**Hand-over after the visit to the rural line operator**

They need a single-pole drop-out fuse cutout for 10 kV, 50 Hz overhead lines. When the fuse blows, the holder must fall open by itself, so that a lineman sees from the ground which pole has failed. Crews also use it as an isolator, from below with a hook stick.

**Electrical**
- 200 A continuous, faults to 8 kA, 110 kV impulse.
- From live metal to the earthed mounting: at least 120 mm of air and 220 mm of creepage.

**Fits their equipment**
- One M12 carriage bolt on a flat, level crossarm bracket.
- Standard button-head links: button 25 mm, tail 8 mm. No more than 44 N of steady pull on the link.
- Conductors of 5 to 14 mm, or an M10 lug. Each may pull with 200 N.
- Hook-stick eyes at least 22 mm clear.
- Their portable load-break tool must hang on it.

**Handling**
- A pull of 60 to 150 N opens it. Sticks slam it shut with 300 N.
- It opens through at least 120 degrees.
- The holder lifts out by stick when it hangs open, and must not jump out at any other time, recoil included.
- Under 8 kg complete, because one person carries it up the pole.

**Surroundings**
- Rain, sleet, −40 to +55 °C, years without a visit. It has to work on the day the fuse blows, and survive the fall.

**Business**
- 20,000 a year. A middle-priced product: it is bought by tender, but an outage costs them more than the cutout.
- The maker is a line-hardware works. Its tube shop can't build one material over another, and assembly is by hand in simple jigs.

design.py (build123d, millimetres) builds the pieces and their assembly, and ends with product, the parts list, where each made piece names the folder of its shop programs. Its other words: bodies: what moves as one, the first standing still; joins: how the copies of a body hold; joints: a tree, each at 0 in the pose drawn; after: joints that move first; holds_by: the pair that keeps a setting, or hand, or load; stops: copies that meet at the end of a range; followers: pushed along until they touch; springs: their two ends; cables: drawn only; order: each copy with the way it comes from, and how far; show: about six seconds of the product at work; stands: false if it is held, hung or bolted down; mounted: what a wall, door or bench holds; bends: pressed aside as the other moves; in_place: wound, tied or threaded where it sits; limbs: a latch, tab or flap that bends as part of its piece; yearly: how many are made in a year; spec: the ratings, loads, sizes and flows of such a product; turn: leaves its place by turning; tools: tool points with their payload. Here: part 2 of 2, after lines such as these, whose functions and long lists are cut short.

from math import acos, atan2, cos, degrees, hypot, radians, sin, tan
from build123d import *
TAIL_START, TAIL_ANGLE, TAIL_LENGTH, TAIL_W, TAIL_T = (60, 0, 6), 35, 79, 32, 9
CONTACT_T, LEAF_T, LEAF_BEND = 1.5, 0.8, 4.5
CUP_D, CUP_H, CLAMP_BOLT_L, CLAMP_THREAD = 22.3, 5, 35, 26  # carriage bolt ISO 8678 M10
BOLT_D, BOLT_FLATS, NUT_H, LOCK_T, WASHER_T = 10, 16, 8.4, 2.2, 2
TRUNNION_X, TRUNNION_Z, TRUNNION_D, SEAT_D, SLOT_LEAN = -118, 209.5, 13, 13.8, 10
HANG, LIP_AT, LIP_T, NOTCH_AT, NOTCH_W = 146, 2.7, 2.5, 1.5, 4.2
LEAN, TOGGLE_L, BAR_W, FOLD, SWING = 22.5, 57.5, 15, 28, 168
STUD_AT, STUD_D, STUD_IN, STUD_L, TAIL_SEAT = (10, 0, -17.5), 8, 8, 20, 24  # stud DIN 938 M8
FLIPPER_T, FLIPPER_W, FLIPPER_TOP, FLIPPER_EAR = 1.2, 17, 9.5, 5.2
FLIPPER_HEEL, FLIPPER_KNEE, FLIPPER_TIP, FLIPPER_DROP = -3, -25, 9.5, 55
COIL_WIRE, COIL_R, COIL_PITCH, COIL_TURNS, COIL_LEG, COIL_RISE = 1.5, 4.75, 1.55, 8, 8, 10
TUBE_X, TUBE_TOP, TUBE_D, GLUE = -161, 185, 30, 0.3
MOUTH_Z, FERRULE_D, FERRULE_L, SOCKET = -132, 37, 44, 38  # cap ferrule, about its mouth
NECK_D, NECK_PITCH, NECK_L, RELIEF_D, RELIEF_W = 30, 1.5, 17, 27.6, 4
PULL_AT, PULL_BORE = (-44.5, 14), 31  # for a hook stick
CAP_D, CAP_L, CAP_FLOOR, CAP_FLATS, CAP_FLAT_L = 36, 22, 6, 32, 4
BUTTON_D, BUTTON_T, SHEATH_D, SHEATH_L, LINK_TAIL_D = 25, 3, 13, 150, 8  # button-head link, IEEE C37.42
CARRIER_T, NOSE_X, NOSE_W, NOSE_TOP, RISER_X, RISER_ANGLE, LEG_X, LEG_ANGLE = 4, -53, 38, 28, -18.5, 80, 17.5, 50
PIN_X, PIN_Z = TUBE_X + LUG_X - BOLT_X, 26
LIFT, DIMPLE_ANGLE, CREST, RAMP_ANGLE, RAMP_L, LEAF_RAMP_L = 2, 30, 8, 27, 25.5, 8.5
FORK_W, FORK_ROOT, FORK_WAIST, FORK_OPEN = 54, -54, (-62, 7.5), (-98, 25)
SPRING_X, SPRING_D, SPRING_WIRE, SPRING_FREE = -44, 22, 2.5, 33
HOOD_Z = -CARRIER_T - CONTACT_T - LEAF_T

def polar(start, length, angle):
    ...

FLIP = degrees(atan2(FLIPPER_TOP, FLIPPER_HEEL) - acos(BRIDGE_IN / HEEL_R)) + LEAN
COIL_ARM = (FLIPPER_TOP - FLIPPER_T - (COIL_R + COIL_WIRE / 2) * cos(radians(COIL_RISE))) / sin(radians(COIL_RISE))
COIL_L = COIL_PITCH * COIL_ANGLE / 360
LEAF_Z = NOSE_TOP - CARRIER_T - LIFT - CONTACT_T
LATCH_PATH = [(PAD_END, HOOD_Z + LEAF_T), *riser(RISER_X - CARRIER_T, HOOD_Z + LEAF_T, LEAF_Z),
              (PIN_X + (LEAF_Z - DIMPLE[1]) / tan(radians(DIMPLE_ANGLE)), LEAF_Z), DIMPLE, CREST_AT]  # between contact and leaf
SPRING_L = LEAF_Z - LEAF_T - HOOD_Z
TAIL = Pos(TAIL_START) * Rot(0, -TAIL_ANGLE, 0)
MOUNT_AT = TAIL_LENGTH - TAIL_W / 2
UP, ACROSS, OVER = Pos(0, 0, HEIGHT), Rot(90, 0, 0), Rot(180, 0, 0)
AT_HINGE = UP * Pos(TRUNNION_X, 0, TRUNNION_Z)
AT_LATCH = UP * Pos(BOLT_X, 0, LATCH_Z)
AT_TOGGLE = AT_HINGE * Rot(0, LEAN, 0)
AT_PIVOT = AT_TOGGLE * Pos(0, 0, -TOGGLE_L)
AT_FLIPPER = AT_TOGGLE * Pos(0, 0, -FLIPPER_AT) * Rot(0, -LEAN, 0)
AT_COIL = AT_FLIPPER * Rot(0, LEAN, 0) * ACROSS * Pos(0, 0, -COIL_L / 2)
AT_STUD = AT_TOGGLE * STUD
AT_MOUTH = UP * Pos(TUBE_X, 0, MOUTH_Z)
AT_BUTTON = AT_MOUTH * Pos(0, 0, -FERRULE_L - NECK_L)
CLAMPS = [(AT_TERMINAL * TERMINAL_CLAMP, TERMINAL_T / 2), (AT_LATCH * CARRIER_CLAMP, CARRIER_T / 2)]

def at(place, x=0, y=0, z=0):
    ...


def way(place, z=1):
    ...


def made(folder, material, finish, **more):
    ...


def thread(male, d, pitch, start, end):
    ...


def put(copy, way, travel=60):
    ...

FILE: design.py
def clamp_steps(n):
    place = CLAMPS[n - 1][0]
    return [put(f"Clamp bolt-{n}", way(place, -1), 40), *[put(copy, way(place), 45) for copy in (f"Keeper-{n}", f"Spring washer-{n + 2}", f"Nut-{n + 2}")]]


BRONZE, GALVANISED = "#c08848 bronze", "zinc steel"
Y, ABOVE, BELOW = [0, 1, 0], [0, 0, 1], [0, 0, -1]
LEAF_ROOT, LEAF_RISE, LEAF_BOW = LATCH_PATH[2][0] - 4, 3.4, 3.5

product = {
    "name": "Drop-out fuse cutout, 10 kV, 200 A, outdoor",
    "yearly": 20000,
    "stands": False,
    "mounted": ["Mounting insert-1"],
    "pieces": {
        "Insulator": made("insulator", "porcelain", "#9aa7b0 glaze"),
        "End insert": made("end_insert", "structural steel S355", GALVANISED),
        "Mounting insert": made("mounting_insert", "structural steel S355", GALVANISED),
        "End cement": made("end_cement", "cement", "grey"),
        "Middle cement": made("middle_cement", "cement", "grey"),
        "Hinge": made("hinge", "bronze CuAl10", BRONZE),
        "Hinge leaf": made("hinge_leaf", "stainless spring steel 301", "stainless steel"),
        "Contact ply": made("contact_ply", "copper ETP", "silver"),
        "Hinge contact": made("hinge_contact", "copper ETP", "silver"),
        "Terminal": made("terminal", "copper ETP", "tin"),
        "Carrier": made("carrier", "copper ETP", "tin"),
        "Latch contact": made("latch_contact", "beryllium copper", "silver"),
        "Latch leaf": made("latch_leaf", "stainless spring steel 301", "stainless steel", flexible=True),
        "Latch spring": made("latch_spring", "stainless steel 304", "blackened steel"),
        "Hood": made("hood", "mild steel S235", GALVANISED),
        "Keeper": made("keeper", "bronze CuAl10", "tin"),
        "Fuse tube": made("fuse_tube", "filament-wound GRP", "#8492a0 paint"),
        "Liner": made("liner", "insulation winding", "grey"),
        "Cap ferrule": made("cap_ferrule", "bronze CuAl10", BRONZE, threads=thread(True, NECK_D, NECK_PITCH, -FERRULE_L - NECK_L, -FERRULE_L - RELIEF_W)),
        "Contact pin": made("contact_pin", "copper ETP", "silver"),
        "Cap": made("cap", "brass C360", "brass", threads=thread(False, NECK_D, NECK_PITCH, CAP_FLOOR + BUTTON_T, CAP_L)),
        "Hinge ferrule": made("hinge_ferrule", "bronze CuAl10", BRONZE),
        "Toggle": made("toggle", "bronze CuAl10", BRONZE),
        "Flipper": made("flipper", "stainless steel 304", "stainless steel"),
        "Flipper spring": made("flipper_spring", "stainless spring steel 301", "stainless steel"),
        "Finger nut": made("finger_nut", "brass C360", "brass"),
        "Hinge bolt": {"bought": "ISO4017 M10x40", "finish": GALVANISED},
        "Hood bolt": {"bought": "ISO4017 M10x30", "finish": GALVANISED},
        "Nut": {"bought": "ISO4032 M10", "finish": GALVANISED},
        "Washer": {"bought": "ISO7089 M10", "finish": GALVANISED},
        "Spring washer": {"bought": "spring lock washer M10, DIN 127 B, 10.2 x 18.1 x 2.2", "material": GALVANISED, "finish": GALVANISED, "grams": 2.6},
        "Clamp bolt": {"bought": "carriage bolt M10 x 35 with short square neck, ISO 8678, class 4.8, galvanised", "material": GALVANISED, "finish": GALVANISED, "grams": 30,
                       "threads": thread(True, BOLT_D, 1.5, -CLAMP_BOLT_L, CLAMP_THREAD - CLAMP_BOLT_L)},
        "Pivot pin": {"bought": "slotted spring pin ISO 8752 6 x 35, stainless", "material": "stainless steel 420", "finish": "blackened steel", "grams": 4.7},
        "Lock pin": {"bought": "slotted spring pin ISO 8752 4 x 28, stainless", "material": "stainless steel 420", "finish": "blackened steel", "grams": 1.6},
        "Dowel": {"bought": "slotted spring pin ISO 8752 4 x 16, stainless", "material": "stainless steel 420", "finish": "stainless steel", "grams": 0.9},
        "Tail stud": {"bought": "stud DIN 938 M8 x 20, metal end 8, stainless", "material": "stainless steel 304", "finish": "stainless steel", "grams": 10,
                      "threads": thread(True, STUD_D, 1.25, -STUD_IN, 0) + thread(True, STUD_D, 1.25, STUD_L, 5)},
        "Tail washer": {"bought": "large washer M8, ISO 7093, 8.4 x 24 x 2", "material": "stainless steel 304", "finish": "stainless steel", "grams": 6.3},
        "Tail spring washer": {"bought": "spring lock washer M8, DIN 127 B, 8.1 x 14.8 x 2", "material": "stainless spring steel 301", "finish": "stainless steel", "grams": 1.6},
        "Fuse link": {"bought": "button-head expulsion fuse link, type K, 15 kV 200 A, IEEE C37.42", "material": "copper", "finish": "tin", "grams": 90},
        # One link, sold whole: its button and sheath, its free tail (a cable) and the tail's loop are listed apart
        "Link tail": {"bought": "stranded tinned copper tail of the fuse link, 200 A", "material": "copper", "finish": "tin", "grams": 6},
    },
    "bodies": {
        "base": [],
        "toggle": ["Toggle-1", "Pivot pin-1", "Pivot pin-2", "Flipper spring-1", "Tail stud-1", "Link tail-1", "Tail washer-1", "Tail spring washer-1", "Finger nut-1"],
        "holder": ["Fuse tube-1", "Liner-1", "Cap ferrule-1", "Lock pin-1", "Lock pin-2", "Contact pin-1", "Fuse link-1", "Cap-1", "Hinge ferrule-1", "Dowel-3"],
        "flipper": ["Flipper-1"],
    },
    "joins": [
        *[[f"End cement-{n}", other, "glue"] for n in (1, 2) for other in ("Insulator-1", f"End insert-{n}")],
        ["Middle cement-1", "Insulator-1", "glue"], ["Middle cement-1", "Mounting insert-1", "glue"],
        *[[copy, "Fuse tube-1", "glue"] for copy in ("Liner-1", "Cap ferrule-1", "Hinge ferrule-1")],
        ["Lock pin-1", "Cap ferrule-1", "press"], ["Lock pin-2", "Cap ferrule-1", "press"],
        ["Contact pin-1", "Cap ferrule-1", "solder"],  # silver-brazed by torch
        ["Dowel-1", "End insert-2", "press"], ["Dowel-2", "End insert-2", "press"], ["Dowel-3", "Hinge ferrule-1", "press"],
        ["Pivot pin-1", "Toggle-1", "press"], ["Pivot pin-2", "Toggle-1", "press"],
        ["Tail stud-1", "Toggle-1", "glue"],  # thread lock; the thread's run-out sets its depth
    ],
    "joints": [
        # The latch's dimples hold it shut; on the pole it hangs open by its weight, and only there can a stick lift the trunnions out of their slots
        {"name": "swing", "type": "hinge", "on": "base", "moves": "toggle", "at": at(AT_HINGE), "axis": Y, "range": [0, SWING], "holds_by": "hand"},
        # It folds while the toggle swings and the contact pin leaves the latch, not after
        {"name": "fold", "type": "hinge", "on": "toggle", "moves": "holder", "at": at(AT_PIVOT), "axis": [0, -1, 0], "range": [0, FOLD], "after": {"flip": FLIP, "swing": 30}, "holds_by": ["Flipper-1", "Hinge ferrule-1"]},
        # The link's tail holds it down, with about 20 N, until the link melts
        {"name": "flip", "type": "hinge", "on": "toggle", "moves": "flipper", "at": at(AT_FLIPPER), "axis": Y, "range": [0, FLIP], "holds_by": "load"},
    ],
    # The strip bends all the way from its foot, and the carrier's nose ends its rise; the hinge's fingers likewise follow the cams by 1.4
    "limbs": [{"name": "latch", "of": "Latch contact-1", "box": [[PIN_X - 2 * RAMP_L, -FORK_W, 5], [LEAF_ROOT, FORK_W, NOSE_TOP]], "at": at(AT_LATCH, LEAF_ROOT, 0, LEAF_Z + CONTACT_T / 2), "axis": [0, -1, 0], "range": [-LEAF_RISE, LEAF_BOW]}],
    "followers": [{"joint": "latch", "between": ["latch", "Contact pin-1"], "toward": -1}],
    "bends": [["Latch leaf-1", "Latch contact-1"]],
    "stops": [
        {"joint": "swing", "at": SWING, "between": ["Toggle-1", "Hinge-1"]},
        {"joint": "fold", "at": 0, "between": ["Hinge ferrule-1", "Toggle-1"]},
        {"joint": "fold", "at": FOLD, "between": ["Hinge ferrule-1", "Toggle-1"]},
        {"joint": "flip", "at": FLIP, "between": ["Flipper-1", "Toggle-1"]},
    ],
    "springs": [
        {"copy": "Latch spring-1", "from": ["base", at(AT_LATCH, SPRING_X, 0, HOOD_Z)], "to": ["latch", at(AT_LATCH, SPRING_X, 0, HOOD_Z + SPRING_L)]},
        {"copy": "Flipper spring-1", "from": ["toggle", at(AT_COIL, COIL_R, -COIL_LEG)],
         "to": ["flipper", at(AT_FLIPPER, polar(polar((0, 0), COIL_R, 90 - COIL_RISE), COIL_ARM, 180 - COIL_RISE)[0], -COIL_L / 2, FLIPPER_TOP - FLIPPER_T - COIL_WIRE / 2)]},
    ],
    "cables": [{"d": LINK_TAIL_D, "finish": "tin", "through": [
        ["holder", at(AT_BUTTON, z=SHEATH_L), ABOVE], ["holder", at(UP, TUBE_X + 1, 0, TUBE_TOP), ABOVE],
        ["flipper", at(AT_FLIPPER, FLIPPER_KNEE - 7, 0, FLIPPER_TOP - 3), [0.5, 0, 0.85]], ["flipper", at(AT_FLIPPER, FLIPPER_KNEE + 4, 0, FLIPPER_TOP + LINK_TAIL_D / 2), [1, 0, 0]],
        ["toggle", at(AT_STUD, -(TAIL_SEAT + LINK_TAIL_D) / 2 - 1, 0, -5), way(AT_STUD)], ["toggle", at(AT_STUD, -STUD_D, 0, LINK_TAIL_D / 2), BELOW]]}],
    "order": [
        {"put": ["Mounting insert-1"]},  # a jig holds the inserts while the cement sets, and another the ferrules while they are bonded
        put("Insulator-1", [-1, 0, 0], 110),
        {"put": ["Middle cement-1"], "in_place": "poured"},
        put("End insert-1", ABOVE, 90), {"put": ["End cement-1"], "in_place": "poured"},
        put("End insert-2", BELOW, 90), {"put": ["End cement-2"], "in_place": "poured"},
        put("Hinge-1", ABOVE, 100),
        {"group": "fingers", "steps": [{"put": ["Hinge leaf-1"]}, put("Contact ply-1", ABOVE, 30), put("Hinge contact-1", ABOVE, 30)]},
        {"put": ["@fingers"], "path": [[16, 0, 0], [0, 0, 60]]},
        put("Terminal-1", ABOVE, 100), put("Hinge bolt-1", ABOVE, 100),
        put("Spring washer-1", BELOW, 25), put("Nut-1", BELOW, 25), *clamp_steps(1),
        {"put": ["Dowel-1", "Dowel-2"], "from": BELOW, "travel": 20},
        {"group": "carrier", "steps": [{"put": ["Carrier-1"]}, *clamp_steps(2)]},
        *[put(copy, BELOW, 100) for copy in ("@carrier", "Latch contact-1", "Latch leaf-1", "Latch spring-1", "Hood-1", "Hood bolt-1")],
        *[put(copy, ABOVE, 25) for copy in ("Washer-1", "Spring washer-2", "Nut-2")],
        {"group": "ferrule", "steps": [{"put": ["Cap ferrule-1"]}, put("Contact pin-1", Y)]},
        {"group": "toggle", "steps": [{"put": ["Toggle-1"]}, put("Tail stud-1", way(AT_STUD), 30)]},
        {"group": "holder", "steps": [
            # The glass is not wound over the liner: the liner goes in dry, and epoxy is drawn through the gap under vacuum
            {"put": ["Fuse tube-1"]}, put("Liner-1", ABOVE, 370), put("@ferrule", BELOW), put("Hinge ferrule-1", ABOVE),
            {"put": ["Lock pin-1", "Lock pin-2", "Dowel-3"], "from": Y, "travel": 40},  # the tube is drilled through the bonded ferrules
            put("@toggle", way(AT_TOGGLE)), put("Pivot pin-1", Y, 45),
            put("Flipper spring-1", way(AT_TOGGLE), 40), put("Flipper-1", ABOVE, 40), put("Pivot pin-2", Y, 45),
            put("Fuse link-1", BELOW, 170), put("Cap-1", BELOW, 30),
            *[put(copy, way(AT_STUD), 25) for copy in ("Link tail-1", "Tail washer-1", "Tail spring washer-1", "Finger nut-1")]]},
        {"put": ["@holder"], "turn": {"at": at(AT_HINGE), "axis": Y, "angle": HANG}, "path": [[-1.2, 0, -7], [-7, 0, -11], [-5, 0, -14], [-80, 0, 0]]},
    ],
    "show": [
        {"move": {"flip": FLIP}, "seconds": 0.6},
        {"move": {"swing": 24, "fold": FOLD}, "seconds": 0.9},
        {"move": {"swing": SWING}, "seconds": 1.6},
        {"move": {"fold": 0}, "seconds": 0.6},
        {"move": {"flip": 0}, "seconds": 0.6},  # a new link goes in on the ground, with cap and finger nut unscrewed
        {"move": {"swing": 0}, "seconds": 2},
    ],
    "spec": {
        "volts": 10000, "amps": 200, "hz": 50, "ka": 8, "bil_kv": 110, "watts_lost": 25, "cooling": "AN", "grams": 6650, "use": "outdoor", "celsius": [-40, 55],
        # The tail bolts to a crossarm bracket as a lug would; each clamp takes a conductor in a groove, or a lug on the copper in place of its keeper
        "mates": [["Mounting insert-1", "lug M12", at(UP * TAIL, MOUNT_AT, 0, -TAIL_T / 2), way(TAIL)],
                  *[[f"Clamp bolt-{n}", "stud M10", at(place, z=half), way(place)] for n, (place, half) in enumerate(CLAMPS, 1)],
                  ["Cap ferrule-1", "button-head fuse link, IEEE C37.42"]],
        "swap": {"pull": way(Rot(0, SLOT_LEAN, 0), -1), "grip": "Toggle-1", "release": "latch", "live": True, "tools": True},
        "loads": [{"on": "Cap ferrule-1", "newtons": 150, "way": [-1, 0, 0], "at": at(AT_MOUTH, PULL_AT[0] - PULL_BORE / 2, 0, PULL_AT[1])},
                  {"on": "Carrier-1", "newtons": 300, "way": [1, 0, 0], "at": at(AT_LATCH, NOSE_X, 0, NOSE_TOP - CARRIER_T / 2)},  # slammed shut
                  {"on": "Terminal-1", "newtons": 200, "way": [1, 0, 0], "at": at(CLAMPS[0][0])}],
    },
}
